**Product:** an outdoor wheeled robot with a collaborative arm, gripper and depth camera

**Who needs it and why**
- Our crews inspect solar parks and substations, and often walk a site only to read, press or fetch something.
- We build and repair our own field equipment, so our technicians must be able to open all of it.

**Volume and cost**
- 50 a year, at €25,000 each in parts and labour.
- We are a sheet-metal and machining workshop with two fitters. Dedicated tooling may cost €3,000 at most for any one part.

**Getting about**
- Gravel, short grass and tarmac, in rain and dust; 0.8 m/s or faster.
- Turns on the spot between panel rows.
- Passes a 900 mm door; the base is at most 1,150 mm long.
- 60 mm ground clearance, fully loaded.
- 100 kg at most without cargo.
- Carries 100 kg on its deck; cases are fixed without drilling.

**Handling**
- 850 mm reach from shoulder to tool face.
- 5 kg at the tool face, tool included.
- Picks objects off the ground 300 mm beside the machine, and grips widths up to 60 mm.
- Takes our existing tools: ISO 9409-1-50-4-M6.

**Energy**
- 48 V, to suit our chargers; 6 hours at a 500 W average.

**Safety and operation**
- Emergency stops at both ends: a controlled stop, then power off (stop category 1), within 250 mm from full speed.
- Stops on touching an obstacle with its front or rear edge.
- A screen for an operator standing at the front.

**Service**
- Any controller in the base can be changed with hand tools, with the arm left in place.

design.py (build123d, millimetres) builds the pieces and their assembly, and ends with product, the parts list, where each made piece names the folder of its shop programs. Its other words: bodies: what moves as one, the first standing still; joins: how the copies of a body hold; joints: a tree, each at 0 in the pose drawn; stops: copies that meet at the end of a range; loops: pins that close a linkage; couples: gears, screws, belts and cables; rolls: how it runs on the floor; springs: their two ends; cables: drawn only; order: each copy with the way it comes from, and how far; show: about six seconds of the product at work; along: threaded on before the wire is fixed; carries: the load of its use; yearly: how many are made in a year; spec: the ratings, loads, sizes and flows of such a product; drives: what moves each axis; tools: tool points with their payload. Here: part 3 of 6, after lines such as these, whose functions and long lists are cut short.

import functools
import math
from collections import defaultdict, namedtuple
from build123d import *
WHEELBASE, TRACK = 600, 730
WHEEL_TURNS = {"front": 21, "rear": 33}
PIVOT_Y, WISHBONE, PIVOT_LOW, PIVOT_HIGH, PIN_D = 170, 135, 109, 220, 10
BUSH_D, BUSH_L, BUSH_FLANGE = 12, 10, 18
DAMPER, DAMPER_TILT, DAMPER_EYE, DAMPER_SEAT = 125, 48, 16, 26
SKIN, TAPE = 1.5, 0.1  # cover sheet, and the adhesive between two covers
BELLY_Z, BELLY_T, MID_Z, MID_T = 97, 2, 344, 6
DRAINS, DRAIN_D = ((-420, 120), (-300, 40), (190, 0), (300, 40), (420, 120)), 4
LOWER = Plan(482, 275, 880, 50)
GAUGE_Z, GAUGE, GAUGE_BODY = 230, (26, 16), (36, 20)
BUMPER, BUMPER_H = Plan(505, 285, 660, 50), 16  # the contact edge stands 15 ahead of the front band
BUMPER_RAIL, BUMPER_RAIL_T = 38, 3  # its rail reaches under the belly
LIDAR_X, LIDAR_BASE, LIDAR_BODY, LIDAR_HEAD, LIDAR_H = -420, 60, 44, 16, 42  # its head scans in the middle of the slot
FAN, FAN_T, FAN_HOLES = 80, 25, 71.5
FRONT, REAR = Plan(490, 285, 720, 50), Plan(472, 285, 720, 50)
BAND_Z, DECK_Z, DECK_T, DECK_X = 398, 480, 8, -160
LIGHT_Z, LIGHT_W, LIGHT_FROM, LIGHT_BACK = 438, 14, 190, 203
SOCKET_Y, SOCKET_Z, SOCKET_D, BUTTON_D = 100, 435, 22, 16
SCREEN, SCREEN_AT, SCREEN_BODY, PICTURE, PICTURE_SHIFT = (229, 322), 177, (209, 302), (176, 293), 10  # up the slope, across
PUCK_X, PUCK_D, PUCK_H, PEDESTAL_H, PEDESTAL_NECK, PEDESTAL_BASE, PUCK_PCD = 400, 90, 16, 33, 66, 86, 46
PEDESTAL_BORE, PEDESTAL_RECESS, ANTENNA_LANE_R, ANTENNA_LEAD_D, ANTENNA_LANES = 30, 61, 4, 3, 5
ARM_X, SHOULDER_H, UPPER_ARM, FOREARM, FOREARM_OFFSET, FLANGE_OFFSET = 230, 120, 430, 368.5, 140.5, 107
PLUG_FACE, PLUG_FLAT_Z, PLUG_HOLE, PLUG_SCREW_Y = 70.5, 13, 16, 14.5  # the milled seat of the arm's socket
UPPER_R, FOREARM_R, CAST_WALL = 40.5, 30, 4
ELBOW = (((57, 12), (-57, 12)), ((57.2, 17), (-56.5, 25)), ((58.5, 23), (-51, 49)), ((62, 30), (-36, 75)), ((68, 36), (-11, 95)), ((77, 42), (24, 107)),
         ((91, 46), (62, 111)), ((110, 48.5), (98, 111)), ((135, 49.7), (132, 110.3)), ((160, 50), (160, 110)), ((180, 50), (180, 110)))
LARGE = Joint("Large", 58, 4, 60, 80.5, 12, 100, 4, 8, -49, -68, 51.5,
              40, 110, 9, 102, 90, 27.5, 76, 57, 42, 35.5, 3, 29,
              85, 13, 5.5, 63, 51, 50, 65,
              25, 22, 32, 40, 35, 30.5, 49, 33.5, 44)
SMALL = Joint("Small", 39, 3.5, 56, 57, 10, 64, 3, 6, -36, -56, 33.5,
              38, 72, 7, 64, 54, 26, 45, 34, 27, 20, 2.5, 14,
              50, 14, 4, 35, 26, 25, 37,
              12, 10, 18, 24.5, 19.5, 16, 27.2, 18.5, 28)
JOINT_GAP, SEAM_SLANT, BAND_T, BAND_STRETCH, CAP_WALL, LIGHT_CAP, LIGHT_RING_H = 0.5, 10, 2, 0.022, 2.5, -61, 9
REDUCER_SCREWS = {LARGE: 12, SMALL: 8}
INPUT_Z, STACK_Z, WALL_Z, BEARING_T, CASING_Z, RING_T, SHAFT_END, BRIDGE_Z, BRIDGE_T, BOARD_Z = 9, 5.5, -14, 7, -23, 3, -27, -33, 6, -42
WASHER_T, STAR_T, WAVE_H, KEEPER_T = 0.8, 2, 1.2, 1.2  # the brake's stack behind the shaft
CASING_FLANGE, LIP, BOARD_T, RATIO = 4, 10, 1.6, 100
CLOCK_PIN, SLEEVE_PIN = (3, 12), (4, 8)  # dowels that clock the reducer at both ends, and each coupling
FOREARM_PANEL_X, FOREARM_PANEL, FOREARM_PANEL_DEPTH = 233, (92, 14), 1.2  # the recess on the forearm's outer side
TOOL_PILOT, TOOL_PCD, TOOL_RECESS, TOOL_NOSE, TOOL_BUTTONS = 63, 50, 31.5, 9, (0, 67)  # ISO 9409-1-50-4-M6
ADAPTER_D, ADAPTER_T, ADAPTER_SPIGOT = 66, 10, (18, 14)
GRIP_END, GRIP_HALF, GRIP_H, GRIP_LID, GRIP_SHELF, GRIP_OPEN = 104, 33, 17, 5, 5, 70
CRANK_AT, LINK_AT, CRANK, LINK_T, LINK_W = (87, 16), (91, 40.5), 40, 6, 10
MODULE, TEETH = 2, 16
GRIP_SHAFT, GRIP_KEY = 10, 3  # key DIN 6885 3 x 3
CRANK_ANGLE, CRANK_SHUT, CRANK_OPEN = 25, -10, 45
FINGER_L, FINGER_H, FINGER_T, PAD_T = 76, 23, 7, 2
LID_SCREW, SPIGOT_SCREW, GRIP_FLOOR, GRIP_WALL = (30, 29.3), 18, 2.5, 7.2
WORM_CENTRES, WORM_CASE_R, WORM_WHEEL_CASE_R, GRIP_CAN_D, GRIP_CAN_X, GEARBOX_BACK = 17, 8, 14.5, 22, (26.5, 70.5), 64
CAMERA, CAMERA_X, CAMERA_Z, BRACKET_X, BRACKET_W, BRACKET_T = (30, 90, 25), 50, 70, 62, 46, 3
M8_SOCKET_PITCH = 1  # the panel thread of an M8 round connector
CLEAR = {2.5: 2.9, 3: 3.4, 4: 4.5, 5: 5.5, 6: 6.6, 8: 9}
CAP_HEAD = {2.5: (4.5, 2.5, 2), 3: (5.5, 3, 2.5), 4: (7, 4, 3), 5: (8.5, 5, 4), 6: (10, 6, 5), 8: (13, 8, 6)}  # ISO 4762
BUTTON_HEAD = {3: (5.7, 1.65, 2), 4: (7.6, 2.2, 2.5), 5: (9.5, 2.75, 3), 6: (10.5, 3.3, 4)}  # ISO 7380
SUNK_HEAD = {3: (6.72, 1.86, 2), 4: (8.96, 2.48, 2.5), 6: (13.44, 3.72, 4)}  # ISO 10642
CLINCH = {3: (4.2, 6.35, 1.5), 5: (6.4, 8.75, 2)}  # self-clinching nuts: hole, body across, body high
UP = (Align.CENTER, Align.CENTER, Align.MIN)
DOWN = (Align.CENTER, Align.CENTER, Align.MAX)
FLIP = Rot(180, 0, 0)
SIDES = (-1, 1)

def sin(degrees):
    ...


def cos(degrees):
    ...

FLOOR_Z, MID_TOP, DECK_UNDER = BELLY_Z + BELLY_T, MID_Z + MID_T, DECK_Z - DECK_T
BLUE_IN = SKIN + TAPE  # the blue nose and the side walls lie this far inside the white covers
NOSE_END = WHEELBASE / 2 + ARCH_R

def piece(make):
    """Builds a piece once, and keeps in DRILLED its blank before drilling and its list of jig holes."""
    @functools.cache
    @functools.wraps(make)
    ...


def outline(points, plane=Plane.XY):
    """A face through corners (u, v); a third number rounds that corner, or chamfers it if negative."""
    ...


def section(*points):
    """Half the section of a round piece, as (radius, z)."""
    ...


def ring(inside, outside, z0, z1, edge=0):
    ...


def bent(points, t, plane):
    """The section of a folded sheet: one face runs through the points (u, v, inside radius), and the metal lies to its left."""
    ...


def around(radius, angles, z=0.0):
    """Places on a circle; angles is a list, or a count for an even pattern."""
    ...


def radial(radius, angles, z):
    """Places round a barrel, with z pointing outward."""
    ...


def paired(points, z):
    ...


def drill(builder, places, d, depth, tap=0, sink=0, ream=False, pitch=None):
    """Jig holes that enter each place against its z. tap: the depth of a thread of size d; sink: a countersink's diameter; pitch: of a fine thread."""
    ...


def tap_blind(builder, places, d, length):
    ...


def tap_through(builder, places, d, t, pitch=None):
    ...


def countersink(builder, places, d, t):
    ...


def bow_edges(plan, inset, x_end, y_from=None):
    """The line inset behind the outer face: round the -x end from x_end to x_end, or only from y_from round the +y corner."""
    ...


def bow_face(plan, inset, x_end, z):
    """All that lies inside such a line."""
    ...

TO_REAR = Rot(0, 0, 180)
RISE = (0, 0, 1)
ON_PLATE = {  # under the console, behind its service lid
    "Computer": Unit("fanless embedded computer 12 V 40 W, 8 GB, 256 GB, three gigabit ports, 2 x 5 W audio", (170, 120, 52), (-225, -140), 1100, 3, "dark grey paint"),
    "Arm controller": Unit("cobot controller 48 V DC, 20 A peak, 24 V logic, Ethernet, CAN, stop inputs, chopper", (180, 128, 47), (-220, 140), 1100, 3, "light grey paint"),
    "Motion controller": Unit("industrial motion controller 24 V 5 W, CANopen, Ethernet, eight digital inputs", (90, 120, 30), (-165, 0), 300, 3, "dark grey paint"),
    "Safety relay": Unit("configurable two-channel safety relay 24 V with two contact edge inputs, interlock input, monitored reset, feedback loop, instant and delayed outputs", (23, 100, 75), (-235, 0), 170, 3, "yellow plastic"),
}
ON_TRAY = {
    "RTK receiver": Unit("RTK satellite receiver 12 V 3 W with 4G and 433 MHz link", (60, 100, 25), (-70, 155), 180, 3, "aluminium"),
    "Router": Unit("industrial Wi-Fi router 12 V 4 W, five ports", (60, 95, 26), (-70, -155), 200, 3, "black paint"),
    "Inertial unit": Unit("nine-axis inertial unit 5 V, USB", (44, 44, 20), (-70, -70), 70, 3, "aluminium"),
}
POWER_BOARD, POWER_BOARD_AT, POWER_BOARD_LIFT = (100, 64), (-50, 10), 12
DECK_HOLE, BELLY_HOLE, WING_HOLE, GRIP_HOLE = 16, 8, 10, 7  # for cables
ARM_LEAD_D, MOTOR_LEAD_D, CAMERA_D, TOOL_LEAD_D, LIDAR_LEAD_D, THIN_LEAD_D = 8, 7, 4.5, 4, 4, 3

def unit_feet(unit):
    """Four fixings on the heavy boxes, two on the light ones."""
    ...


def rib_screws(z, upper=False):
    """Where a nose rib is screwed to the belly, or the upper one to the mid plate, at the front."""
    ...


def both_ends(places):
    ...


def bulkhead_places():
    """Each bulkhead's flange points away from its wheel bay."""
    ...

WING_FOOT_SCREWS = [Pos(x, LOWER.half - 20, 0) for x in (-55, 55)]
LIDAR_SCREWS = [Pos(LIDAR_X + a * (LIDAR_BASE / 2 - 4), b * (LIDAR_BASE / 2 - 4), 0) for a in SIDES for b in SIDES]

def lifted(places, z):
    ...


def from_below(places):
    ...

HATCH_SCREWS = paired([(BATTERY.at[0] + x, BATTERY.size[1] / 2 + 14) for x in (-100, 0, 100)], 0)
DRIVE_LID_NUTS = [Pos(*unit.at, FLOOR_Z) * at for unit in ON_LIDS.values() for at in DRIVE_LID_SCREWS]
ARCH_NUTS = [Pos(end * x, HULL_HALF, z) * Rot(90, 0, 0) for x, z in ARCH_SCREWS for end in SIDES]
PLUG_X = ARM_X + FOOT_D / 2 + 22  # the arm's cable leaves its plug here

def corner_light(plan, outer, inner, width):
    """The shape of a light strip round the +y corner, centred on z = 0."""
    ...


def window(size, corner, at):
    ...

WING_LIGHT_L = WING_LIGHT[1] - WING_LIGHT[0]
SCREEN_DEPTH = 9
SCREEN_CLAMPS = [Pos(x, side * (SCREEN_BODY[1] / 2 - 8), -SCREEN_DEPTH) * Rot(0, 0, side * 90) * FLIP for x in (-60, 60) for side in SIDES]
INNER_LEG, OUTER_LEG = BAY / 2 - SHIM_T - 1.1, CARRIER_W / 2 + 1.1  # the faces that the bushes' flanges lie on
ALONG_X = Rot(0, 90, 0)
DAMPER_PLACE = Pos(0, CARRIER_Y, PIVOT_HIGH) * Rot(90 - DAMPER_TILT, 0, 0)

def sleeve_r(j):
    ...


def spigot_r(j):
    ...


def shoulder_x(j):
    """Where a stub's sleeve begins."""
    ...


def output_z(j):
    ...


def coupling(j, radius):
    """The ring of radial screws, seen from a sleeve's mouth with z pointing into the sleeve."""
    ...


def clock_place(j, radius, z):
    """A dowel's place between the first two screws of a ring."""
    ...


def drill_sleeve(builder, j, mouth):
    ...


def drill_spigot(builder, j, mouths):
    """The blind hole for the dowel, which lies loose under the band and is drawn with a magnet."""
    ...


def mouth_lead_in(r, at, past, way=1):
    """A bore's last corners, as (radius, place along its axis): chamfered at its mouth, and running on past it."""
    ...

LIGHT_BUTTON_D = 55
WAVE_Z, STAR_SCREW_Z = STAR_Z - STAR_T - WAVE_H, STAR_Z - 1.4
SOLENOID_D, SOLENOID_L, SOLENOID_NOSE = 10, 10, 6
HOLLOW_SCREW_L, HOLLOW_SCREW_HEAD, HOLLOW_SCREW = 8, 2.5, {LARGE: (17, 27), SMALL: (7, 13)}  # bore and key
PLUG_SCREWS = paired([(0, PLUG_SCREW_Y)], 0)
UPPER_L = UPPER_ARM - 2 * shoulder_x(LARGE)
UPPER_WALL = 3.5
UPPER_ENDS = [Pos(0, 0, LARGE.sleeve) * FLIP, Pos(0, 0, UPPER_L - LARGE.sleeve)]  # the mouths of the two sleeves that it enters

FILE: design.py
@piece
def make_upper_arm():
    with BuildPart() as arm:
        j, spigot, bore = LARGE, spigot_r(LARGE), UPPER_R - UPPER_WALL
        half = [(bore, 50), (spigot - 6, 32), (spigot - 6, 0, -0.5), (spigot, 0, -0.8), (spigot, j.sleeve), (j.r - 1, j.sleeve, -0.5), (j.r - 1, 28, 14), (UPPER_R, 50, 30)]
        revolve(section(*half, *[(p[0], UPPER_L - p[1], *p[2:]) for p in half[::-1]]), Axis.Z)
        tap_through(arm, [end * at for end in UPPER_ENDS for at in coupling(j, spigot)], j.screw, 6)
        drill_spigot(arm, j, [end * Rot(0, 0, 180) for end in UPPER_ENDS])
    return arm.part


# The forearm's origin is the mouth of its sleeve: z runs along the elbow's axis and x toward the wrist.
FOREARM_Z = FOREARM_OFFSET - LARGE.end - JOINT_GAP
FOREARM_AXIS = Axis((0, 0, FOREARM_Z), (1, 0, 0))
FOREARM_TIP = FOREARM - shoulder_x(SMALL)
WRIST_MOUTH = Pos(FOREARM_TIP - SMALL.sleeve, 0, FOREARM_Z) * ALONG_X
ELBOW_END = ELBOW[-1][0][0]
FOREARM_PLANE = Plane.XY.offset(FOREARM_Z)
FOREARM_PANEL_PLACE = Pos(FOREARM_PANEL_X, 0, FOREARM_Z + FOREARM_R - FOREARM_PANEL_DEPTH)


def elbow(less):
    """The bend, lofted through half circles and mirrored; less."""
    arcs = []
    for (inside, back), shrink in zip(ELBOW, less):
        a, b = Vector(inside[0], 0, inside[1]), Vector(back[0], 0, back[1])
        middle, r, way = (a + b) / 2, (a - b).length / 2 - shrink, (a - b).normalized()
        arcs.append(Edge.make_three_point_arc(middle + way * r, middle + Vector(0, r), middle - way * r))
    half = Shell.make_loft([Wire(arc) for arc in arcs]).face()
    ends = [Face(Wire([arc, arc.mirror(Plane.XZ)])) for arc in (arcs[0], arcs[-1])]
    return Solid(Shell([half, half.mirror(Plane.XZ), *ends]))


@functools.cache
def forearm_outside(stock=0.0):
    j, collar, r = LARGE, FOREARM_TIP - SMALL.sleeve, spigot_r(SMALL)
    with BuildPart(mode=Mode.PRIVATE) as skin:
        add(elbow([0] * len(ELBOW)))
        revolve(section((0, -stock), (j.r - 1, -stock), (j.r - 1, j.sleeve), (0, j.sleeve)) if stock else section((0, 0), (sleeve_r(j), 0, -0.5), (sleeve_r(j), j.sleeve), (0, j.sleeve)), Axis.Z)
        tip = [(collar + stock, SMALL.r - 1), (collar + stock, r + stock), (FOREARM_TIP + stock, r + stock)] if stock else [(collar, SMALL.r - 1), (collar, r), (FOREARM_TIP, r, -0.8)]
        revolve(outline([(ELBOW_END, 0), (ELBOW_END, FOREARM_R), (collar - 27, FOREARM_R, 25), (collar - 12, SMALL.r - 1, 12), *tip, (FOREARM_TIP + stock, 0)], FOREARM_PLANE), FOREARM_AXIS)
    return skin.part


@functools.cache
def forearm_room(stock=0.0, past=1.0):
    j, bore, collar = LARGE, FOREARM_R - CAST_WALL, FOREARM_TIP - SMALL.sleeve
    with BuildPart(mode=Mode.PRIVATE) as hollow:
        mouth = 10.4 if stock else 10
        add(elbow([mouth, 7] + [CAST_WALL] * (len(ELBOW) - 2)))
        revolve(section((0, -past), (j.spigot / 2 - stock, -past), (j.spigot / 2 - stock, j.sleeve - stock), (j.r - 1 - mouth, j.sleeve - stock), (j.r - 1 - mouth, j.sleeve), (0, j.sleeve)) if stock
                else section((0, j.sleeve), (j.spigot / 2, j.sleeve), *mouth_lead_in(j.spigot / 2, 0, past, -1), (0, -past)), Axis.Z)
        revolve(outline([(ELBOW_END, 0), (ELBOW_END, bore), (collar - 26, bore, 20), (collar - 11, bore + 6, 5), (collar - 3, bore, 5), (FOREARM_TIP + past, bore), (FOREARM_TIP + past, 0)], FOREARM_PLANE), FOREARM_AXIS)
    return hollow.part


@piece
def make_forearm():
    with BuildPart() as arm:
        add(forearm_outside())
        add(forearm_room(), mode=Mode.SUBTRACT)
        extrude(window(FOREARM_PANEL, FOREARM_PANEL[1] / 2 - 1, FOREARM_PANEL_PLACE), 2 * FOREARM_PANEL_DEPTH, mode=Mode.SUBTRACT)
        drill_sleeve(arm, LARGE, Pos())
        drill_spigot(arm, SMALL, [WRIST_MOUTH])
        tap_through(arm, [WRIST_MOUTH * at for at in coupling(SMALL, spigot_r(SMALL))], SMALL.screw, 6)
    return arm.part


TOOL_L = FLANGE_OFFSET - SMALL.end - JOINT_GAP
TOOL_SCREWS, TOOL_BUTTON_D, TOOL_BUTTON_Z = (45, 135, 225, 315), 10, 26
TOOL_BUTTON_PLACES = radial(SMALL.r - 0.5, [90 - a for a in TOOL_BUTTONS], TOOL_BUTTON_Z)
TOOL_SPOT_D, TOOL_SPOT_DEPTH = 15, 1  # the flat that the socket's O-ring seals on
TOOL_SOCKET_PLACE, TOOL_HOLE = radial(SMALL.r - 0.5 - TOOL_SPOT_DEPTH, [270], 22)[0], 14  # opposite the first button; the boring bar's hole, which a plug shuts
TOOL_LEDGE, TOOL_BOARD_R, TOOL_BOARD_SCREWS = TOOL_L - TOOL_NOSE - 6, 26.5, around(22.5, (90, 270))
TOOL_BOARD_PLACE = Pos(0, 0, TOOL_LEDGE) * FLIP
# Where each lead is plugged into the tool board, in the board's own plane
TOOL_PLUGS = {"supply": (-8, 15.5), "bus": (-19, 7), "tool": (-19.5, -5), "pause key": (8, 17), "button 1": (6, -16), "button 2": (17, -12)}


@piece
def make_tool_flange():
    """Seen from its sleeve's mouth; x points to the dowel hole."""
    with BuildPart() as flange:
        j, nose = SMALL, TOOL_L - TOOL_NOSE
        revolve(section((j.spigot / 2, 0, -0.5), (sleeve_r(j), 0, -0.5), (sleeve_r(j), j.sleeve), (j.r - 0.5, j.sleeve, -0.3), (j.r - 0.5, nose, 2), (TOOL_PILOT / 2, nose), (TOOL_PILOT / 2, TOOL_L, -1),
                        (TOOL_RECESS / 2, TOOL_L, -0.5), (TOOL_RECESS / 2, TOOL_L - 6.2), (TOOL_HOLE / 2, TOOL_L - 6.2, -0.5), (TOOL_HOLE / 2, TOOL_LEDGE + 1.5), (19, TOOL_LEDGE + 1.5), (19, TOOL_LEDGE),
                        (j.spigot / 2 - 1.5, TOOL_LEDGE), (j.spigot / 2 - 1.5, j.sleeve), (j.spigot / 2, j.sleeve)), Axis.Z)
        with Locations(TOOL_SOCKET_PLACE):
            Cylinder(TOOL_SPOT_D / 2, 2 * TOOL_SPOT_DEPTH, align=UP, mode=Mode.SUBTRACT)
        tap_blind(flange, around(TOOL_PCD / 2, TOOL_SCREWS, TOOL_L), 6, 8)  # ISO 9409-1-50-4-M6
        drill(flange, around(TOOL_PCD / 2, 1, TOOL_L), 6, 7, ream=True)  # 6 H7
        tap_blind(flange, [Pos(0, 0, TOOL_LEDGE) * at * FLIP for at in TOOL_BOARD_SCREWS], 3, 5.5)
        tap_through(flange, [TOOL_SOCKET_PLACE], 8, 7.5, M8_SOCKET_PITCH)
        drill(flange, TOOL_BUTTON_PLACES, TOOL_BUTTON_D, 9)
        drill_sleeve(flange, j, Pos())
    return flange.part


@piece
def make_tool_board():
    with BuildPart() as board:
        Cylinder(TOOL_BOARD_R, BOARD_T, align=UP)
        with Locations(*TOOL_BOARD_SCREWS):
            Hole(1.6)
    return board.part


CLIP, CLIP_LIFT = (16, 12), 4.5  # across and along the link; from its skin to the lead's centre


@piece
def make_lead_clip(r):
    """A saddle for a link of this radius, whose skin touches z = 0 along y; the camera's lead snaps in from outside."""
    with BuildPart() as clip:
        w, neck, top = CLIP[0] / 2, CAMERA_D / 2 + 1.4, CLIP_LIFT + CAMERA_D / 2 + 0.5
        half = [(w, -2), (w, 1, 0.8), (neck, 1.5, 1), (neck, top, 1), (0.55 * CAMERA_D, top), (0.42 * CAMERA_D, top - 1.2)]
        extrude(outline(half + [(-p[0], *p[1:]) for p in half[::-1]], Plane.XZ), CLIP[1] / 2, both=True)
        for z, radius in ((CLIP_LIFT, CAMERA_D / 2 + 0.1), (-r - 0.05, r + 0.1)):
            with Locations((0, 0, z)):
                Cylinder(radius, CLIP[1], rotation=(90, 0, 0), mode=Mode.SUBTRACT)
    return clip.part


# =====================================================================================================================
# Gripper and camera bracket
# =====================================================================================================================
GRIP_TOP, GRIP_BOTTOM = GRIP_H - GRIP_LID, GRIP_FLOOR - GRIP_H
LINK_Z = GRIP_SHELF + 0.3
KNUCKLE = (LINK_AT[0] - CRANK_AT[0], LINK_AT[1] - CRANK_AT[1])  # from a finger's crank pin to its link pin
PAD_Y = -(CRANK_AT[1] + CRANK * sin(CRANK_SHUT))  # the pads meet on the centre line
WORM_Y, WORM_Z = CRANK_AT[1] - WORM_CENTRES, GRIP_BOTTOM + GRIP_CAN_D / 2 + 0.1
GEARBOX_FRONT, GEARBOX_Y = CRANK_AT[0] + WORM_WHEEL_CASE_R, (WORM_Y - WORM_CASE_R, CRANK_AT[1] + WORM_WHEEL_CASE_R)
MOTOR_SCREWS = [Pos(x, y, -GRIP_H) * FLIP for x, y in ((GEARBOX_BACK + 4, GEARBOX_Y[1] - 6), (GEARBOX_FRONT - 4.5, WORM_Y + 4))]
SPIGOT_SCREWS = [Pos(SPIGOT_SCREW, 0, GRIP_H), Pos(SPIGOT_SCREW, 0, -GRIP_H) * FLIP]
BRACKET_SCREWS = paired([(BRACKET_X - 12, 12)], GRIP_H)
CAMERA_SCREWS = paired([(CAMERA_X - 9, 15)], CAMERA_Z)
SERVICE_PLACE = Pos(42, -GRIP_HALF, 1) * Rot(90, 0, 0)

GRIP_LEAD, GRIP_DRAIN = Pos(27.5, GRIP_HALF, -3) * Rot(-90, 0, 0), Pos(45, -19, -GRIP_H) * FLIP  # through the far wall, and the floor
ADAPTER_PLACE = Rot(0, -90, 0) * FLIP  # its z is the gripper's x, and its x points to the camera


@piece
def make_adapter():
    with BuildPart() as adapter:
        spigot, tip = ADAPTER_SPIGOT[0] / 2 - 0.02, ADAPTER_T + ADAPTER_SPIGOT[1]
        revolve(section((4.5, -5, -0.5), (TOOL_RECESS / 2 - 0.02, -5, -0.8), (TOOL_RECESS / 2 - 0.02, 0), (ADAPTER_D / 2, 0, -0.4), (ADAPTER_D / 2, ADAPTER_T, -0.4), (spigot, ADAPTER_T), (spigot, tip, -0.6), (4.5, tip, -0.5)), Axis.Z)
        countersink(adapter, around(TOOL_PCD / 2, TOOL_SCREWS, ADAPTER_T), 6, ADAPTER_T)
        drill(adapter, from_below(around(TOOL_PCD / 2, 1)), 5.98, 6.5, ream=True)
        drill(adapter, radial(spigot, 1, SPIGOT_SCREW), 4, 2 * spigot + 3, tap=2 * spigot + 1.75)
    return adapter.part


@piece
def make_gripper_body():
    with BuildPart() as body:
        x, y, ear, wall = LINK_AT[0], LINK_AT[1], LINK_W / 2 + 0.5, GRIP_HALF - GRIP_WALL
        extrude(outline([(ADAPTER_T, -GRIP_HALF, 2), (GRIP_END, -GRIP_HALF, 3), (GRIP_END, GRIP_HALF, 3), (ADAPTER_T, GRIP_HALF, 2)], Plane.XY.offset(-GRIP_H)), GRIP_H + GRIP_TOP)
        with Locations((GRIP_OPEN, 0, GRIP_SHELF)):  # the cranks swing here
            Box(GRIP_END, 2 * y, GRIP_H, align=(Align.MIN, Align.CENTER, Align.MIN), mode=Mode.SUBTRACT)
        for side in SIDES:
            root = [(x + ear + 3.2, GRIP_HALF - 1), (x + ear + 3.2, GRIP_HALF), (x + ear, GRIP_HALF, 3.2), (x + ear, y + ear, ear)]
            extrude(outline([(p[0], side * p[1], *p[2:]) for p in root] + [(2 * x - p[0], side * p[1], *p[2:]) for p in root[::-1]]), GRIP_SHELF, both=True)
        back, front, near, far = GEARBOX_BACK - 2, GEARBOX_FRONT + 0.4, GEARBOX_Y[0] - 0.4, GEARBOX_Y[1] + 0.4
        room = [(26, -wall, 5.2), (GRIP_OPEN + 8, -wall, 5.2), (GRIP_OPEN + 8, near, 2), (front, near, 5.2), (front, far, WORM_WHEEL_CASE_R), (back, far, 5.2), (back - 5, wall, 3), (26, wall, 5.2)]
        extrude(outline(room, Plane.XY.offset(GRIP_BOTTOM)), 2 * GRIP_H, dir=RISE, mode=Mode.SUBTRACT)  # motor and driver
        drill(body, [Pos(ADAPTER_T, 0, 0) * Rot(0, -90, 0)], ADAPTER_SPIGOT[0], 18, ream=True)
        drill(body, paired([LINK_AT], GRIP_SHELF), 4.03, 2 * GRIP_SHELF + 1, ream=True)
        drill(body, [Pos(CRANK_AT[0], -CRANK_AT[1], GRIP_SHELF)], 5.98, 14.5, ream=True)
        tap_blind(body, paired([LID_SCREW], GRIP_TOP), 3, 7)
        countersink(body, MOTOR_SCREWS, 3, GRIP_FLOOR)
        drill(body, [GRIP_LEAD], GRIP_HOLE, GRIP_WALL + 3)
        drill(body, [GRIP_DRAIN], DRAIN_D, GRIP_FLOOR + 1)
        countersink(body, SPIGOT_SCREWS[1:], 4, 8)
        drill(body, [Pos(SPIGOT_SCREW, 0, GRIP_TOP)], CLEAR[4], 4)
        tap_through(body, [SERVICE_PLACE], 8, GRIP_WALL, M8_SOCKET_PITCH)
    return body.part


@piece
def make_gripper_lid():
    with BuildPart() as lid:
        extrude(outline([(ADAPTER_T, -GRIP_HALF, 2), (GRIP_END, -GRIP_HALF, 3), (GRIP_END, GRIP_HALF, 3), (ADAPTER_T, GRIP_HALF, 2)], Plane.XY.offset(GRIP_TOP)), GRIP_LID)
        drill(lid, paired([LID_SCREW], GRIP_H), CLEAR[3], GRIP_LID + 1, sink=SUNK_HEAD[3][0])
        countersink(lid, SPIGOT_SCREWS[:1], 4, GRIP_LID)
        countersink(lid, from_below(lifted(BRACKET_SCREWS, -GRIP_LID)), 3, GRIP_LID)
    return lid.part


def gear_sector(side):
    """Five involute teeth, a quarter pitch to one side of the centre line."""
    pitch, step = MODULE * TEETH / 2, 360 / TEETH
    base, root, tip = pitch * cos(20), pitch - 1.25 * MODULE, pitch + MODULE

    def roll(r):
        angle = math.acos(min(base / r, 1))
        return math.degrees(math.tan(angle) - angle)

    def spot(r, centre, flank):
        angle = centre + flank * (step / 4 - math.degrees(0.05 / pitch) + roll(pitch) - roll(r))
        return Vector(r * cos(angle), r * sin(angle))

    edges, centres = [], [side * step / 4 - 90 + step * k for k in range(-3, 2)]
    for centre, following in zip(centres, centres[1:] + centres[:1]):
        for flank in SIDES:
            edges += [Edge.make_line(spot(root, centre, flank), spot(base, centre, flank)), Edge.make_three_point_arc(*(spot(r, centre, flank) for r in (base, pitch + 0.4, tip)))]
        between = centre + (following - centre) % 360 / 2
        edges += [Edge.make_line(spot(tip, centre, -1), spot(tip, centre, 1)), Edge.make_three_point_arc(spot(root, centre, 1), (root * cos(between), root * sin(between)), spot(root, following, -1))]
    return Face(Wire(edges))


CRANK_KEYWAY_TO = GRIP_SHAFT / 2 + 1.4
CRANK_SET_SCREW = Rot(0, 0, 90) * Pos(MODULE * (TEETH / 2 - 1.25), 0, LINK_T / 2) * ALONG_X


@piece
def make_crank(side):
    """The motor drives the crank on the +y side; the other one is fitted turned over."""
    with BuildPart() as crank:
        extrude(gear_sector(side), LINK_T, dir=RISE)
        extrude(window((CRANK + LINK_W, LINK_W), LINK_W / 2, Pos(CRANK / 2, 0)), LINK_T)
        drill(crank, [Pos(0, 0, LINK_T)], (GRIP_SHAFT if side > 0 else 6) + 0.03, LINK_T + 1, ream=True)
        drill(crank, [Pos(CRANK, 0, LINK_T)], 3.98, LINK_T + 1, ream=True)
        if side > 0:
            drill(crank, [CRANK_SET_SCREW], 3, 12.5, tap=11)
            Box(CRANK_KEYWAY_TO, GRIP_KEY, LINK_T, align=(Align.MIN, Align.CENTER, Align.MIN), mode=Mode.SUBTRACT)
    return crank.part


@piece
def make_link():
    with BuildPart() as link:
        extrude(window((CRANK + LINK_W, LINK_W), LINK_W / 2, Pos(CRANK / 2, 0)), LINK_T)
        drill(link, [Pos(x, 0, LINK_T) for x in (0, CRANK)], 3.98, LINK_T + 1, ream=True)
    return link.part


PAD_L = 50


@piece
def make_finger():
    """The origin is its crank pin."""
    with BuildPart() as finger:
        r, face, heel = LINK_W / 2 + 0.5, PAD_Y + PAD_T, KNUCKLE[0] + LINK_W / 2 + 1.5
        blade = [(FINGER_L, face, 1), (FINGER_L, face + FINGER_T, 2), (heel + 10, face + FINGER_T, 6), (heel + 3, KNUCKLE[1] + r, 2)]
        extrude(outline([*blade, (KNUCKLE[0] - r + 1, KNUCKLE[1] + r, r - 1), (-r - 1.5, face, r)]), GRIP_SHELF, both=True)
        extrude(outline([*blade, (heel, KNUCKLE[1] + r), (heel, face)]), FINGER_H / 2, both=True)
        drill(finger, [Pos(0, 0, GRIP_SHELF), Pos(*KNUCKLE, GRIP_SHELF)], 4.03, 2 * GRIP_SHELF + 1, ream=True)
    return finger.part


@piece
def make_pad():
    with BuildPart() as pad:
        extrude(window((PAD_L, FINGER_H - 1), 2, Pos()), PAD_T)
    return pad.part


@piece
def make_camera_bracket():
    with BuildPart() as bracket:
        extrude(bent([(BRACKET_X - 17, GRIP_H), (BRACKET_X, GRIP_H, 3), (BRACKET_X, CAMERA_Z, 3), (CAMERA_X - 14, CAMERA_Z)], BRACKET_T, Plane.XZ), BRACKET_W / 2, both=True)
        extrude(window((10, 32), 5, Plane.YZ.offset(BRACKET_X).location * Pos(0, (GRIP_H + CAMERA_Z) / 2)), -BRACKET_T, mode=Mode.SUBTRACT)
        tap_through(bracket, from_below(BRACKET_SCREWS), 3, BRACKET_T)
        drill(bracket, CAMERA_SCREWS, CLEAR[3], BRACKET_T + 1)
    return bracket.part


# =====================================================================================================================
# Bought parts
# =====================================================================================================================
def hex_socket(key, top, depth):
    extrude(outline([(key / 2 / cos(30) * cos(60 * k), key / 2 / cos(30) * sin(60 * k)) for k in range(6)], Plane.XY.offset(top)), -depth, mode=Mode.SUBTRACT)


@piece
def make_screw(kind, d, length):
    with BuildPart() as screw:
        shank = [(0, -length), (d / 2, -length, -0.1 * d)]
        if kind == "Set":
            revolve(section(*shank, (d / 2, 0), (0, 0)), Axis.Z)
            hex_socket(d / 2, 0, d / 2)
        elif kind == "Countersunk":
            head, high, key = SUNK_HEAD[d]
            revolve(section(*shank, (d / 2, -high), (head / 2, 0), (0, 0)), Axis.Z)
            hex_socket(key, 0, 0.7 * high)
        else:
            head, high, key = (CAP_HEAD if kind == "Cap" else BUTTON_HEAD)[d]
            crown = [(head / 2, high, -0.08 * d)] if kind == "Cap" else [(head / 2, 0.15 * high), (0.4 * head, 0.65 * high), (0.24 * head, high)]
            revolve(section(*shank, (d / 2, 0), (head / 2, 0), *crown, (0, high)), Axis.Z)
            hex_socket(key, high, 0.55 * high)
    return screw.part


@piece
def make_ring(inside, outside, z0, z1):
    """Bearing rings, seals and encoder rings."""
    with BuildPart() as plain:
        revolve(ring(inside, outside, z0, z1), Axis.Z)
    return plain.part


BALL_D = 3  # of the rotor bearings


def bearing_split(bore, outside):
    return round(bore + 0.32 * (outside - bore), 1)


def make_inner_ring(bore, outside, width):
    return make_ring(bore, bearing_split(bore, outside), 0, width)


def make_outer_ring(bore, outside, width):
    return make_ring(bearing_split(bore, outside) + 0.1, outside, 0, width)


@piece
def make_ball_ring(bore, outside, width):
    """An inner ring with its row of balls, which is drawn as one torus"""
    with BuildPart() as inner:
        revolve(ring(bore, bearing_split(bore, outside), 0, width), Axis.Z)
        with Locations((0, 0, width / 2)):
            Torus(bearing_split(bore, outside) / 2 + BALL_D / 4, BALL_D / 2)
    return inner.part


@piece
def make_race_ring(bore, outside, width):
    """An outer ring that only its balls hold along the axis."""
    with BuildPart() as outer:
        revolve(ring(bearing_split(bore, outside) + 0.1, outside, 0, width), Axis.Z)
        with Locations((0, 0, width / 2)):
            Torus(bearing_split(bore, outside) / 2 + BALL_D / 4, BALL_D / 2 + 0.03, mode=Mode.SUBTRACT)
    return outer.part


@piece
def make_lip_seal(bore, outside, width):
    with BuildPart() as seal:
        a, b = bore / 2, outside / 2 + 0.1  # the rubber case is made oversize
        revolve(section((b, 0, -0.3), (b, width), (a + 0.6, width), (a - 0.15, width / 3), (a + 0.9, width / 3), (a + 1.6, width - 1.2), (b - 1.4, width - 1.2), (b - 1.4, 0)), Axis.Z)
    return seal.part


@piece
def make_dowel(d, length):
    with BuildPart() as dowel:
        revolve(section((0, 0), (d / 2, 0, -0.1 * d), (d / 2, length, -0.1 * d), (0, length)), Axis.Z)
    return dowel.part


@piece
def make_bush():
    with BuildPart() as bush:
        bore = PIN_D / 2 + 0.03
        revolve(section((bore, 1 - BUSH_L), (BUSH_D / 2 + 0.02, 1 - BUSH_L, -0.5), (BUSH_D / 2 + 0.02, 0), (BUSH_FLANGE / 2, 0), (BUSH_FLANGE / 2, 1), (bore, 1)), Axis.Z)
    return bush.part


@piece
def make_clip(groove, outside, t, gap):
    with BuildPart() as clip:
        revolve(ring(groove, outside, 0, t), Axis.Z)
        Box(outside, gap, t, align=(Align.MIN, Align.CENTER, Align.MIN), mode=Mode.SUBTRACT)
    return clip.part


@piece
def make_standoff():
    with BuildPart() as standoff:
        extrude(outline([(3.17 * cos(60 * k), 3.17 * sin(60 * k)) for k in range(6)]), POWER_BOARD_LIFT)
        Hole(1.5)
    return standoff.part


GROMMET_SQUEEZE, GROMMET_LIP = 0.18, 0.6  # of a sealing grommet's wall


@piece
def make_grommet(hole, t, bore, seals=False):
    """Pushed into a hole until its lip lies on z = 0. One that seals is drawn stretched over its cable, before the hole squeezes it."""
    with BuildPart() as grommet:
        r, lip = hole / 2 + GROMMET_SQUEEZE * (hole - bore) / 2 if seals else 0.51 * hole, GROMMET_LIP
        revolve(section((bore / 2, -t), (r, -t, -0.3), (r, 0), (r + 0.7, 0), (r + 0.7, lip), (bore / 2, lip, -0.3) if bore else (0, lip)), Axis.Z)
    return grommet.part


@piece
def make_antenna_grommet():
    """A sealing insert with a tight hole for each lead."""
    with BuildPart() as grommet:
        r = DECK_HOLE / 2 + GROMMET_SQUEEZE * (DECK_HOLE / 2 - ANTENNA_LANE_R - ANTENNA_LEAD_D / 2)
        revolve(section((0, -DECK_T), (r, -DECK_T, -0.3), (r, 0), (r + 0.7, 0), (r + 0.7, GROMMET_LIP), (0, GROMMET_LIP)), Axis.Z)
        with PolarLocations(ANTENNA_LANE_R, ANTENNA_LANES):
            Hole(ANTENNA_LEAD_D / 2)
    return grommet.part


def plain_holes(places, d, depth):
    with Locations(*places):
        Cylinder(d / 2, depth, align=DOWN, mode=Mode.SUBTRACT)


# ---- In a joint, in its own coordinates
@piece
def make_reducer_case(j):
    with BuildPart() as case:
        shaft, mouth, top = j.hollow / 2 + 2.05, j.input / 2 + 0.04, output_z(j) - 3
        revolve(section((shaft, INPUT_Z + 10.1), (mouth, INPUT_Z + 10.1), (mouth, j.seat - j.depth), (j.body / 2 - 0.01, j.seat - j.depth, -0.8), (j.body / 2 - 0.01, j.seat), (j.flange_d / 2 - 0.1, j.seat), (j.flange_d / 2 - 0.1, j.seat + j.flange_t),
                        (j.body / 2, j.seat + j.flange_t), (j.body / 2, top, -0.8), (j.output / 2 + 0.05, top), (j.output / 2 + 0.05, j.seat + 2), (shaft, j.seat + 2)), Axis.Z)
        plain_holes(around(j.pcd / 2, REDUCER_SCREWS[j], j.seat + j.flange_t), CLEAR[j.screw], j.flange_t)
        plain_holes(clock_place(j, j.pcd / 2, j.seat + j.flange_t), CLOCK_PIN[0] + 0.03, j.flange_t)
    return case.part


def output_threads(j):
    return around(j.output_pcd / 2, REDUCER_SCREWS[j], output_z(j))


@piece
def make_reducer_output(j):
    with BuildPart() as output:
        revolve(ring(j.hollow + 4.1, j.output - 0.02, j.seat + 2.1, output_z(j), 0.4), Axis.Z)
        plain_holes(output_threads(j), j.screw, 7)
        plain_holes(clock_place(j, j.output_pcd / 2, output_z(j)), CLOCK_PIN[0] + 0.03, 7)
    return output.part


def input_threads(j):
    return from_below(around(j.input_pcd / 2, 3, INPUT_Z))


@piece
def make_reducer_input(j):
    with BuildPart() as shaft:
        revolve(section((j.hollow / 2, INPUT_Z), (j.input / 2 - 0.01, INPUT_Z, -0.3), (j.input / 2 - 0.01, INPUT_Z + 10), (j.hollow / 2 + 2, INPUT_Z + 10), (j.hollow / 2 + 2, output_z(j) - 1), (j.hollow / 2, output_z(j) - 1)), Axis.Z)
        plain_holes(input_threads(j), j.input_screw, 8.5)
    return shaft.part


@piece
def make_stator(j):
    with BuildPart() as stator:
        low, outer, inner = STACK_Z - j.stack, j.stator / 2 - 2, j.gap / 2 + 1.3
        revolve(section((j.gap / 2, low), (inner, low), (inner, low - j.coil, -1), (outer, low - j.coil, -1), (outer, low), (j.stator / 2, low), (j.stator / 2, STACK_Z),
                        (outer, STACK_Z), (outer, STACK_Z + j.coil, -1), (inner, STACK_Z + j.coil, -1), (inner, STACK_Z), (j.gap / 2, STACK_Z)), Axis.Z)
        with Locations(*around(j.gap / 2, 18, low + j.stack / 2)):  # slot mouths
            Box(2.4, 1.2, j.stack, mode=Mode.SUBTRACT)
    return stator.part


@piece
def make_rotor(j):
    with BuildPart() as rotor:
        revolve(ring(j.rotor, j.gap - 1.2, STACK_Z - j.stack - 2, STACK_Z + 2), Axis.Z)
        with Locations(*around(j.gap / 2 - 0.6, 20, STACK_Z - j.stack / 2)):  # between the magnets
            Box(4, 0.5, j.stack + 4, mode=Mode.SUBTRACT)
    return rotor.part


@piece
def make_block(size, corner):
    """Encoder readers and small modules."""
    with BuildPart() as block:
        extrude(window(size[:2], corner, Pos()), size[2])
    return block.part


@piece
def make_solenoid():
    """Screwed into the bridge by its steel nose, which guides the pin. Drawn switched on, with the pin drawn back from the star."""
    with BuildPart() as solenoid:
        revolve(section((0, -SOLENOID_L), (SOLENOID_D / 2, -SOLENOID_L, -0.5), (SOLENOID_D / 2, 0), (SOLENOID_NOSE / 2, 0), (SOLENOID_NOSE / 2, BRIDGE_T), (1.5, BRIDGE_T), (1.5, BRIDGE_T + 2.5, -0.4), (0, BRIDGE_T + 2.5)), Axis.Z)
    return solenoid.part


@piece
def make_hollow_screw(j):
    """Its head lies on z = 0."""
    with BuildPart() as screw:
        (bore, key), r = HOLLOW_SCREW[j], j.tube_thread / 2
        extrude(outline([(key / 2 / cos(30) * cos(60 * k), key / 2 / cos(30) * sin(60 * k)) for k in range(6)]), HOLLOW_SCREW_HEAD)
        Cylinder(r, HOLLOW_SCREW_L, align=DOWN)
        Hole(bore / 2)
        fillet([e for e in screw.edges().filter_by(GeomType.CIRCLE) if abs(e.radius - bore / 2) < 0.01], 0.7)
    return screw.part


# A wire's lane in a joint's tube: its radius, and by its angle the wire's diameter. The small joints have a lane for the pause key's lead.
LANE_R, BUS_D, KEY_LANE, SLEEVE_SLIT = {LARGE: 4, SMALL: 2.1}, 1.2, 20, 0.2
LANES = {LARGE: {185: 3, 275: 3, 110: BUS_D}, SMALL: {185: 2, 275: 2, 110: BUS_D, KEY_LANE: BUS_D}}


@piece
def make_cable_sleeve(j):
    """Sits in the board and grips each wire in a hole of its own, so that no twist reaches the plugs. Each hole is slit, and takes its wire from the side."""
    with BuildPart() as sleeve:
        face, r, nose = BOARD_Z - BOARD_T, 0.51 * j.tube, j.tube_thread / 2 - 1
        revolve(section((0, face - 0.6), (j.tube / 2 + 0.8, face - 0.6), (j.tube / 2 + 0.8, face), (r, face), (r, BOARD_Z, -0.3), (nose, BOARD_Z), (nose, BOARD_Z + 6, -0.5), (0, BOARD_Z + 6)), Axis.Z)
        for angle, d in LANES[j].items():
            with Locations(*around(LANE_R[j], [angle], BOARD_Z)):
                Hole(d / 2)
                Box(j.tube, SLEEVE_SLIT, 20, align=(Align.MIN, Align.CENTER, Align.CENTER), mode=Mode.SUBTRACT)
    return sleeve.part


@piece
def make_wave_spring(j, t):
    """Four waves, drawn two tenths into the star that they press on."""
    def edge(r, lift):
        return Edge.make_spline([(r * cos(a), r * sin(a), WAVE_Z + lift + (WAVE_H + 0.2 - t) * (1 - cos(4 * a)) / 2) for a in range(0, 360, 15)], periodic=True)

    inner, outer = j.star_hub / 2 + 0.2, j.star_root - 0.6
    edges = [edge(inner, 0), edge(outer, 0), edge(outer, t), edge(inner, t)]
    with BuildPart() as spring:
        add(Solid(Shell([Face.make_surface_from_curves(a, b) for a, b in zip(edges, edges[1:] + edges[:1])])).fix())
    return spring.part


KEY_CORD, KEY_GROOVE_D, KEY_GROOVE_Z = 1.5, LIGHT_BUTTON_D - 2.6, LIGHT_CAP - 4  # the O-ring that holds the light ring


@piece
def make_key_seal():
    with BuildPart() as seal, Locations((0, 0, KEY_GROOVE_Z)):
        Torus((KEY_GROOVE_D + KEY_CORD) / 2, KEY_CORD / 2)
    return seal.part


@piece
def make_lid_button(part):
    """The round pause key in the light ring."""
    with BuildPart() as key:
        face = LIGHT_CAP - LIGHT_RING_H
        if part == "bezel":
            revolve(ring(LIGHT_BUTTON_D - 7, LIGHT_BUTTON_D - 0.1, face - 0.5, LIGHT_CAP, 0.5), Axis.Z)
            revolve(ring(KEY_GROOVE_D, LIGHT_BUTTON_D, KEY_GROOVE_Z - 1, KEY_GROOVE_Z + 1), Axis.Z, mode=Mode.SUBTRACT)
        else:
            revolve(section((0, LIGHT_CAP), (0, face), (9, face), (9, face + 0.5), (10, face + 0.5), (10, face), (LIGHT_BUTTON_D / 2 - 3.5, face), (LIGHT_BUTTON_D / 2 - 3.5, LIGHT_CAP)), Axis.Z)
    return key.part


@piece
def make_tool_button():
    with BuildPart() as button:
        revolve(section((0, -11), (TOOL_BUTTON_D / 2 - 0.02, -11, -0.5), (TOOL_BUTTON_D / 2 - 0.02, 0), (6, 0), (6, 0.8, -0.4), (4.2, 0.8), (4.2, 0.3), (3.8, 0.3), (3.8, 0.8), (0, 1)), Axis.Z)
    return button.part


PLUG_FLANGE, PLUG_BARREL, PLUG_FROM, PLUG_OUTLET = (22, 36, 3), (16, 14), 7, 26
PLUG_BARB, PLUG_BARB_Z = (0.5, 2), 10  # the rim that the plug's latches catch behind: its height and its ramp's length


@piece
def make_arm_socket():
    """Its flange lies on z = 0; a key on its barrel clocks the plug."""
    with BuildPart() as socket:
        Cylinder(PLUG_HOLE / 2 - 0.1, 10, align=DOWN)
        extrude(window(PLUG_FLANGE[:2], 3, Pos()), PLUG_FLANGE[2])
        Cylinder(PLUG_BARREL[0] / 2, PLUG_BARREL[1], align=UP)
        with Locations((0, 0, PLUG_BARB_Z)):
            Cone(PLUG_BARREL[0] / 2 + PLUG_BARB[0], PLUG_BARREL[0] / 2, PLUG_BARB[1], align=UP)
        with Locations((-PLUG_BARREL[0] / 2, 0, 0)):
            Box(2, 2.5, PLUG_BARREL[1], align=UP)
        cut_seal_groove(*ARM_SEAL)
        plain_holes(lifted(PLUG_SCREWS, PLUG_FLANGE[2]), CLEAR[3], PLUG_FLANGE[2])
    return socket.part


@piece
def make_arm_plug():
    """Drawn on its socket, where two latches hold it; its cable leaves toward +y."""
    with BuildPart() as plug:
        extrude(window((32, 30), 4, Pos(1, 0, PLUG_FROM)), 4)
        extrude(window((30, 26), 7, Pos(1, 0, PLUG_FROM + 4)), 27)
        with Locations((1, -14, PLUG_FROM + 9), (1, 14, PLUG_FROM + 9)):  # latches
            Box(22, 3, 10)
        with Locations(Pos(0, 0, PLUG_X - ARM_X - PLUG_FACE) * Rot(-90, 0, 0)):
            Cylinder(6.5, PLUG_OUTLET, align=UP)
        Cylinder(PLUG_BARREL[0] / 2 + 0.03, PLUG_BARREL[1], align=UP, mode=Mode.SUBTRACT)
        with Locations((0, 0, PLUG_BARB_Z - 0.05)):
            Cylinder(PLUG_BARREL[0] / 2 + PLUG_BARB[0] + 0.03, PLUG_BARB[1] + 0.1, align=UP, mode=Mode.SUBTRACT)
        with Locations((-PLUG_BARREL[0] / 2, 0, 0)):
            Box(2.2, 2.7, PLUG_BARREL[1], align=UP, mode=Mode.SUBTRACT)
    return plug.part


GLAND_H, GLAND_THREAD, GLAND_PITCH = 18, 9, 1.5


@piece
def make_gland():
    """Its sealing washer lies on z = 0."""
    with BuildPart() as gland:
        revolve(section((0, -GLAND_THREAD), (BUTTON_D / 2, -GLAND_THREAD, -0.8), (BUTTON_D / 2, 0), (10, 0), (10, 1), (9, 1), (9, GLAND_H, 4), (0, GLAND_H)), Axis.Z)
        for z, high in ((1, 3), (7, 6)):
            extrude(outline([(11 * cos(60 * k), 11 * sin(60 * k)) for k in range(6)], Plane.XY.offset(z)), high)
        Hole(ARM_LEAD_D / 2)
    return gland.part


# ---- In the gripper, in its coordinates
@piece
def make_grip_motor():
    with BuildPart() as motor:
        (near, far), neck, beside = GEARBOX_Y, GRIP_CAN_X[1], WORM_Y + GRIP_CAN_D / 2 + 0.5
        case = [(neck, near), (GEARBOX_FRONT, near, 5.5), (GEARBOX_FRONT, far, WORM_WHEEL_CASE_R), (GEARBOX_BACK, far, 5.5), (GEARBOX_BACK, beside, 2), (neck, beside)]
        extrude(outline(case, Plane.XY.offset(GRIP_BOTTOM)), GRIP_SHELF - GRIP_BOTTOM, dir=RISE)
        with Locations(Pos(GRIP_CAN_X[0], WORM_Y, WORM_Z) * ALONG_X):
            Cylinder(GRIP_CAN_D / 2, neck - GRIP_CAN_X[0], align=UP)
        plain_holes([Pos(*CRANK_AT, GRIP_SHELF)], GRIP_SHAFT + 0.08, 15)
        plain_holes([at * Pos(0, 0, -GRIP_FLOOR) for at in MOTOR_SCREWS], 3, 7)
    return motor.part


@piece
def make_grip_shaft():
    with BuildPart() as shaft:
        with Locations((0, 0, GRIP_SHELF - 14.8)):
            Cylinder(GRIP_SHAFT / 2, 14.8 + LINK_T + 0.5, align=UP)
        with Locations((0, 0, LINK_Z)):
            Box(CRANK_KEYWAY_TO - 0.15, GRIP_KEY - 0.02, LINK_T, align=(Align.MIN, Align.CENTER, Align.MIN))
        with Locations((0, GRIP_SHAFT / 2 + 1.5, GRIP_SHELF)):  # the flat for the set screw
            Box(6, 4, 8, align=UP, mode=Mode.SUBTRACT)
    return shaft.part


M8_SEAL, ARM_SEAL = (9, 1), (17, 1.5)  # O-rings under the sockets' flanges: bore and cord


@piece
def make_face_seal(bore, cord):
    """An O-ring that lies against the floor of its groove; the face that it seals on is z = 0."""
    with BuildPart() as seal, Locations((0, 0, cord / 4)):
        Torus((bore + cord) / 2, cord / 2)
    return seal.part


def cut_seal_groove(bore, cord):
    """It squeezes the cord by a quarter."""
    revolve(ring(bore - 0.4 * cord, bore + 2.4 * cord, 0, 0.75 * cord), Axis.Z, mode=Mode.SUBTRACT)


@piece
def make_service_socket():
    with BuildPart() as socket:
        revolve(section((0, -7), (4, -7, -0.6), (4, 0), (7, 0), (7, 2, -0.5), (3.5, 2), (3.5, 4, -0.3), (2, 4), (2, 1), (0, 1)), Axis.Z)
        cut_seal_groove(*M8_SEAL)
    return socket.part


TOOL_PLUG_OUT = 11  # from the flange to the lead that leaves the plug


@piece
def make_tool_plug():
    """Drawn on its socket; its lead leaves toward -x."""
    with BuildPart() as plug:
        revolve(section((0, 1.2), (2.02, 1.2, -0.3), (2.02, 4), (5, 4, -0.5), (5, TOOL_PLUG_OUT + 4, 2), (0, TOOL_PLUG_OUT + 4)), Axis.Z)
        with Locations(Pos(0, 0, TOOL_PLUG_OUT) * Rot(0, -90, 0)):
            Cylinder(3.5, 14, align=UP)
    return plug.part


@piece
def make_camera():
    with BuildPart() as camera:
        deep, wide, high = CAMERA
        extrude(window((wide, high), 10, Plane.YZ.offset(CAMERA_X - deep / 2 + 3).location * Pos(0, CAMERA_Z + high / 2)), deep - 3)
        fillet(camera.faces().sort_by(Axis.X)[-1].edges(), 5)
        extrude(window((wide - 16, high), 9, Plane.YZ.offset(CAMERA_X - deep / 2).location * Pos(0, CAMERA_Z + high / 2)), 3)
        extrude(window((36, 13), 6.5, Plane.YZ.offset(CAMERA_X - deep / 2).location * Pos(0, CAMERA_Z + high / 2)), 1.5, mode=Mode.SUBTRACT)
        for x, spots, d in ((-deep / 2, (-22.5, 22.5), 3), (deep / 2, (-28, -8, 12, 28), 8)):  # screws behind, lenses in front
            with Locations(*((CAMERA_X + x, y, CAMERA_Z + high / 2) for y in spots)):
                Cylinder(d / 2, 2, rotation=(0, 90, 0), mode=Mode.SUBTRACT)
        plain_holes(from_below(CAMERA_SCREWS), 3, 6.5)
    return camera.part


# ---- In the base
EAR_T, CLINCH_SHANK = 3, 1.4


@piece
def make_clinch_nut(d):
    """Its knurled shank is pressed into the sheet, which lies under z = 0."""
    with BuildPart() as nut:
        hole, across, high = CLINCH[d]
        revolve(section((d / 2, -CLINCH_SHANK), (hole / 2 + 0.02, -CLINCH_SHANK, -0.2), (hole / 2 + 0.02, 0), (across / 2, 0), (across / 2, high, -0.3), (d / 2, high)), Axis.Z)
    return nut.part


@piece
def make_unit(unit):
    with BuildPart() as box:
        x, y, z = unit.size
        extrude(window((x, y), 4, Pos()), z)
        if "drive" in unit.bought or "computer" in unit.bought or "converter" in unit.bought:  # cooling fins
            with Locations((0, 0, z)), GridLocations(10, 0, int(x / 10) - 1, 1):
                Box(5, y, 12, mode=Mode.SUBTRACT)
        if unit in (ON_PLATE | ON_TRAY).values():  # ears, screwed from above
            with Locations(*((a, b, EAR_T) for a, b in unit_feet(unit))):
                Box(16, 16, z, align=UP, mode=Mode.SUBTRACT)
            plain_holes([Pos(a, b, EAR_T) for a, b in unit_feet(unit)], CLEAR[unit.screw], EAR_T)
        else:
            plain_holes(from_below([Pos(a, b) for a, b in unit_feet(unit)]), unit.screw, 2.5 * unit.screw + 2)
    return box.part


@piece
def make_fan():
    with BuildPart() as fan:
        extrude(window((FAN, FAN), 4, Pos()), FAN_T)
        Hole(FAN / 2 - 2)
        Cylinder(16, FAN_T - 2, align=UP)
        for z in (0, FAN_T - 1.5):  # finger guards
            with Locations(*around(FAN / 4, 4, z)):
                Box(FAN / 2 - 2, 3, 1.5, align=UP)
            for d in (22, 42, 60):
                revolve(ring(d, d + 3, z, z + 1.5), Axis.Z)
        with Locations(*(at * Rot(40, 0, 0) for at in around(25.5, 7, FAN_T / 2 + 1))):
            Box(21, 20, 1.2)
        with GridLocations(FAN_HOLES, FAN_HOLES, 2, 2):
            Hole(CLEAR[4] / 2)
    return fan.part


@piece
def make_lidar():
    with BuildPart() as lidar:
        extrude(window((LIDAR_BASE, LIDAR_BASE), 2, Pos()), 3)
        extrude(window((LIDAR_BODY, LIDAR_BODY), 4, Pos()), LIDAR_H - LIDAR_HEAD)
        Cylinder(LIDAR_BODY / 2 - 2, LIDAR_H, align=UP)
        plain_holes([Pos(-LIDAR_X, 0, 3) * at for at in LIDAR_SCREWS], CLEAR[3], 3)
    return lidar.part


@piece
def make_puck():
    with BuildPart() as puck:
        revolve(section((0, 0), (PUCK_D / 2, 0, 4), (PUCK_D / 2, PUCK_H, 3), (PUCK_D / 2 - 7, PUCK_H), (PUCK_D / 2 - 7, PUCK_H - 0.6), (0, PUCK_H - 0.6)), Axis.Z)
        plain_holes(around(28, 12, PUCK_H), 3, 1.4)  # lights
        plain_holes(around(17, (45, 135, 225, 315), PUCK_H), 4, 1.6)  # the lid's screws
        plain_holes(around(PUCK_D / 2 - 7, 6, PUCK_H), 6, 2)  # the rim's screws
        plain_holes(from_below(around(PUCK_PCD / 2, 3)), 4, 11)
    return puck.part


@piece
def make_bumper():
    with BuildPart() as bumper:
        end, under = -NOSE_END - 3, BELLY_Z - BUMPER_RAIL_T
        extrude(bow_face(BUMPER, 0, end, under), BUMPER_H, dir=RISE)
        outer = bow_edges(BUMPER, 0, end)
        fillet([e for e in bumper.edges() if any((e @ 0.5 - o @ 0.5 - Vector(0, 0, z)).length < 0.1 for o in outer for z in (under, under + BUMPER_H))], 6)
        extrude(bow_face(LOWER, BLUE_IN - 0.3, 0, BELLY_Z), BUMPER_H, dir=RISE, mode=Mode.SUBTRACT)
        extrude(bow_face(LOWER, BUMPER_RAIL, 0, under), BUMPER_H, dir=RISE, mode=Mode.SUBTRACT)
        plain_holes(rib_screws(BELLY_Z), CLEAR[4], BUMPER_RAIL_T)
    return bumper.part


@piece
def make_screen():
    with BuildPart() as screen:
        extrude(window(SCREEN, 1.5, Pos()), 1.5)
        extrude(window(SCREEN_BODY, 2, Pos()), -SCREEN_DEPTH)
        extrude(window((150, 220), 6, Pos()), -SCREEN_DEPTH - 16)
        extrude(window(PICTURE, 0.5, Pos(PICTURE_SHIFT, 0, 1.5)), -1, mode=Mode.SUBTRACT)
        plain_holes(SCREEN_CLAMPS, 4, 7)
    return screen.part


@piece
def make_corner_light():
    with BuildPart() as light:
        add(corner_light(FRONT, 0, SKIN + 0.1, LIGHT_W - 0.4))
        add(corner_light(FRONT, SKIN + 0.1, SKIN + 5, LIGHT_W + 8))
    return light.part


@piece
def make_wing_light():
    with BuildPart() as light:
        extrude(window((LIGHT_W - 0.4, WING_LIGHT_L - 0.4), LIGHT_W / 2 - 0.2, Pos()), -SKIN)
        extrude(window((LIGHT_W + 8, WING_LIGHT_L + 8), LIGHT_W / 2 + 4, Pos(0, 0, -SKIN)), -5)
    return light.part


@piece
def make_speaker():
    with BuildPart() as speaker:
        revolve(section((0, -6), (10, -8), (28.5, -1), (28.5, 0), (33, 0), (33, -3), (28, -4), (16, -14), (16, -24, -1), (0, -24)), Axis.Z)
    return speaker.part


PANEL_THREAD, CAMERA_PLUG_H = 14, 24

@piece
def make_panel_part(kind):
    """Sockets and switches for a round hole; the panel's face is z = 0."""
    with BuildPart() as part:
        d = BUTTON_D if kind in ("stop", "power", "camera") else SOCKET_D
        collar, high = {"stop": (10, 7), "power": (12, 1.5), "camera": (10, 3)}.get(kind, (14.5, 3))
        revolve(section((0, -28), (d / 2 - 1.5, -28), (d / 2 - 1.5, -PANEL_THREAD), (d / 2, -PANEL_THREAD), (d / 2, 0), (collar, 0), (collar, high, -0.8), (0, high)), Axis.Z)
        if kind == "usb":
            with Locations((0, -5, high), (0, 5, high)):
                Box(13, 5.5, 18, mode=Mode.SUBTRACT)
        elif kind == "network":
            with Locations((0, -1.5, high)):
                Box(14, 8, 24, mode=Mode.SUBTRACT)
                with Locations((0, 5, 0)):
                    Box(6, 4, 24, mode=Mode.SUBTRACT)
        elif kind == "charge":  # the contacts lie deep in an insulating insert
            revolve(ring(15, 17, high - 9, high), Axis.Z, mode=Mode.SUBTRACT)
            plain_holes(around(4.5, 3, high), 2.6, 12)
        elif kind == "camera":  # with the lead's plug screwed on
            revolve(section((0, high), (7.5, high), (7.5, high + 12, -0.8), (5, high + 12), (4, CAMERA_PLUG_H), (0, CAMERA_PLUG_H)), Axis.Z)
        elif kind == "main":
            with Locations((0, 0, high)):
                Box(6, 24, 11, align=UP)
        elif kind in ("power", "release"):
            revolve(ring(13, 15, high - 0.6, high), Axis.Z, mode=Mode.SUBTRACT)
    return part.part


@piece
def make_stop_head():
    with BuildPart() as head:
        revolve(section((0, 7), (7, 7), (7, 11), (10.5, 12), (12.5, 21, 1.5), (11, 24, 2), (0, 25)), Axis.Z)
    return head.part


@piece
def make_panel_nut(d):
    with BuildPart() as nut:
        extrude(outline([((d / 2 + 3.5) * cos(60 * k), (d / 2 + 3.5) * sin(60 * k)) for k in range(6)]), -4)
        Hole(d / 2)
    return nut.part


@piece
def make_gauge():
    with BuildPart() as gauge:
        extrude(window(GAUGE_BODY, 2, Pos(0, 0, -0.2)), -12)
    return gauge.part


# =====================================================================================================================
# Where every copy stands, and the order in which it goes in
# =====================================================================================================================
PLACES, BODIES, JOINS = defaultdict(list), defaultdict(list), []
JOINTS, DRIVES, COUPLES, LOOPS, STOPS, SPRINGS = [], [], [], [], [], []
X, Y, Z = Vector(1, 0, 0), Vector(0, 1, 0), Vector(0, 0, 1)


def xyz(vector):
    return [round(value, 4) + 0.0 for value in Vector(vector)]


def point(frame, *local):
    return (frame * Pos(*local)).position


def heading(frame, local=Z):
    return point(frame, local) - frame.position


class Bench:
    """One assembly and its steps. Places and directions are given in its frame."""

    def __init__(self, name, frame=Pos(), body="frame"):
        self.name, self.frame, self.body, self.steps = name, frame, body, []

    def aside(self, name, at=Pos(), body=None):
        return Bench(f"{self.name}, {name}", self.frame * at, body or self.body)

    def copy(self, name, at=Pos(), body=None):
        PLACES[name].append(self.frame * at)
        BODIES[body or self.body].append(f"{name}-{len(PLACES[name])}")
        return BODIES[body or self.body][-1]

    def step(self, copies, way=Z, travel=60, **words):
        self.steps.append({"put": copies, **({"from": xyz(heading(self.frame, way)), "travel": travel} if self.steps else {}), **words})

    def fit(self, name, at=Pos(), way=Z, travel=60, body=None, **joins):
        """One copy; each further word names a kind of join, and the copy or copies that it is joined to."""
        copy = self.copy(name, at, body)
        self.step([copy], way, travel)
        JOINS.extend([copy, other, kind] for kind, others in joins.items() for other in ([others] if isinstance(others, str) else others))
        return copy

    def reach_in(self, name, at, *moves):
        """One copy that goes round a corner; the moves lead from its place outward."""
        self.steps.append({"put": [self.copy(name, at)], "path": [xyz(heading(self.frame, move)) for move in moves]})

    def mount(self, other, way=Z, travel=60):
        self.steps.append({"group": other.name, "steps": other.steps})
        self.step(["@" + other.name], way, travel) if len(self.steps) > 1 else self.steps.append({"put": ["@" + other.name]})

    def screws(self, kind, d, length, places, body=None, clear=4):
        ways = defaultdict(list)
        for at in places:
            ways[tuple(xyz(heading(at)))].append(self.copy(f"{kind} screw M{d}x{length}", at, body))
        for way, copies in ways.items():
            self.step(copies, Vector(way), length + clear)
        return [copy for copies in ways.values() for copy in copies]

    def clinch(self, d, places, sheet):
        nuts = [self.copy(f"Clinch nut M{d}", at) for at in places]
        self.step(nuts, heading(places[0]), 4)
        JOINS.extend([nut, sheet, "press"] for nut in nuts)

    def panel_part(self, name, at, behind, nut, also=(), then=()):
        """A socket or switch through a panel, and its nut."""
        self.step([self.copy(part, at) for part in (name, *also)], heading(at), 35)
        self.reach_in(f"Panel nut M{nut}", at * Pos(0, 0, -behind), heading(at) * -32, *then)


def hinge(name, on, moves, at, axis, span=None, **words):
    JOINTS.append({"name": name, "type": "hinge", "on": on, "moves": moves, "at": xyz(at), "axis": xyz(axis), **({"range": list(span)} if span else {}), **words})


robot = Bench("robot")
BODIES["frame"] = []

# ---- The hull: TIG stitch welds. Its seams, and those to mid plate, noses, slot sills and the wings' flanges, are closed with polyurethane sealant that is not drawn
belly = robot.fit("Belly plate")
robot.clinch(3, lifted(both_ends(WING_FOOT_SCREWS), FLOOR_Z) + DRIVE_LID_NUTS, belly)
robot.clinch(5, lifted(HATCH_SCREWS, FLOOR_Z), belly)
bulkheads = [robot.fit("Bulkhead", at, Z, 30, weld=belly) for at in bulkhead_places()]
CORNERS = {f"{end} {flank}": Pos(x * WHEELBASE / 2, 0, 0) * turn for end, x in (("front", -1), ("rear", 1)) for flank, turn in (("left", TO_REAR), ("right", Pos()))}
for k, frame in enumerate(CORNERS.values()):
    bay = bulkheads[k // 2 * 2:][:2]
    robot.fit("Splash wall", frame, heading(frame, Y), 130, weld=bay)
    robot.fit("Damper yoke", frame * DAMPER_PLACE * Pos(0, 0, DAMPER) * Rot(90, 0, 0), Z, 50, weld=bay)
for turn, way in ((Pos(), Y), (TO_REAR, -Y)):
    robot.clinch(3, [turn * at for at in ARCH_NUTS], robot.fit("Side wall", turn, way, 30, weld=[belly, *bulkheads]))


# ---- The four corners
def wheel_turn(name):
    return Rot(0, 0, WHEEL_TURNS[name.split()[0]])


def build_wishbone(corner, z, body):
    arm = corner.aside(body, Pos(0, PIVOT_Y, z), body)
    wishbone = arm.fit("Wishbone")
    for side in SIDES:
        arm.fit("Bush", Pos(side * INNER_LEG, 0, 0) * Rot(0, side * 90, 0), X * side, 12, press=wishbone)
        arm.fit("Bush", Pos(side * OUTER_LEG, WISHBONE, 0) * Rot(0, -side * 90, 0), X * -side, 12, press=wishbone)
        arm.fit("Shim", Pos(side * (INNER_LEG + 1.05), 0, 0) * Rot(0, side * 90, 0), X * side, 6)  # a dab of grease holds it until the pin is in
    corner.mount(arm, Y, 170)
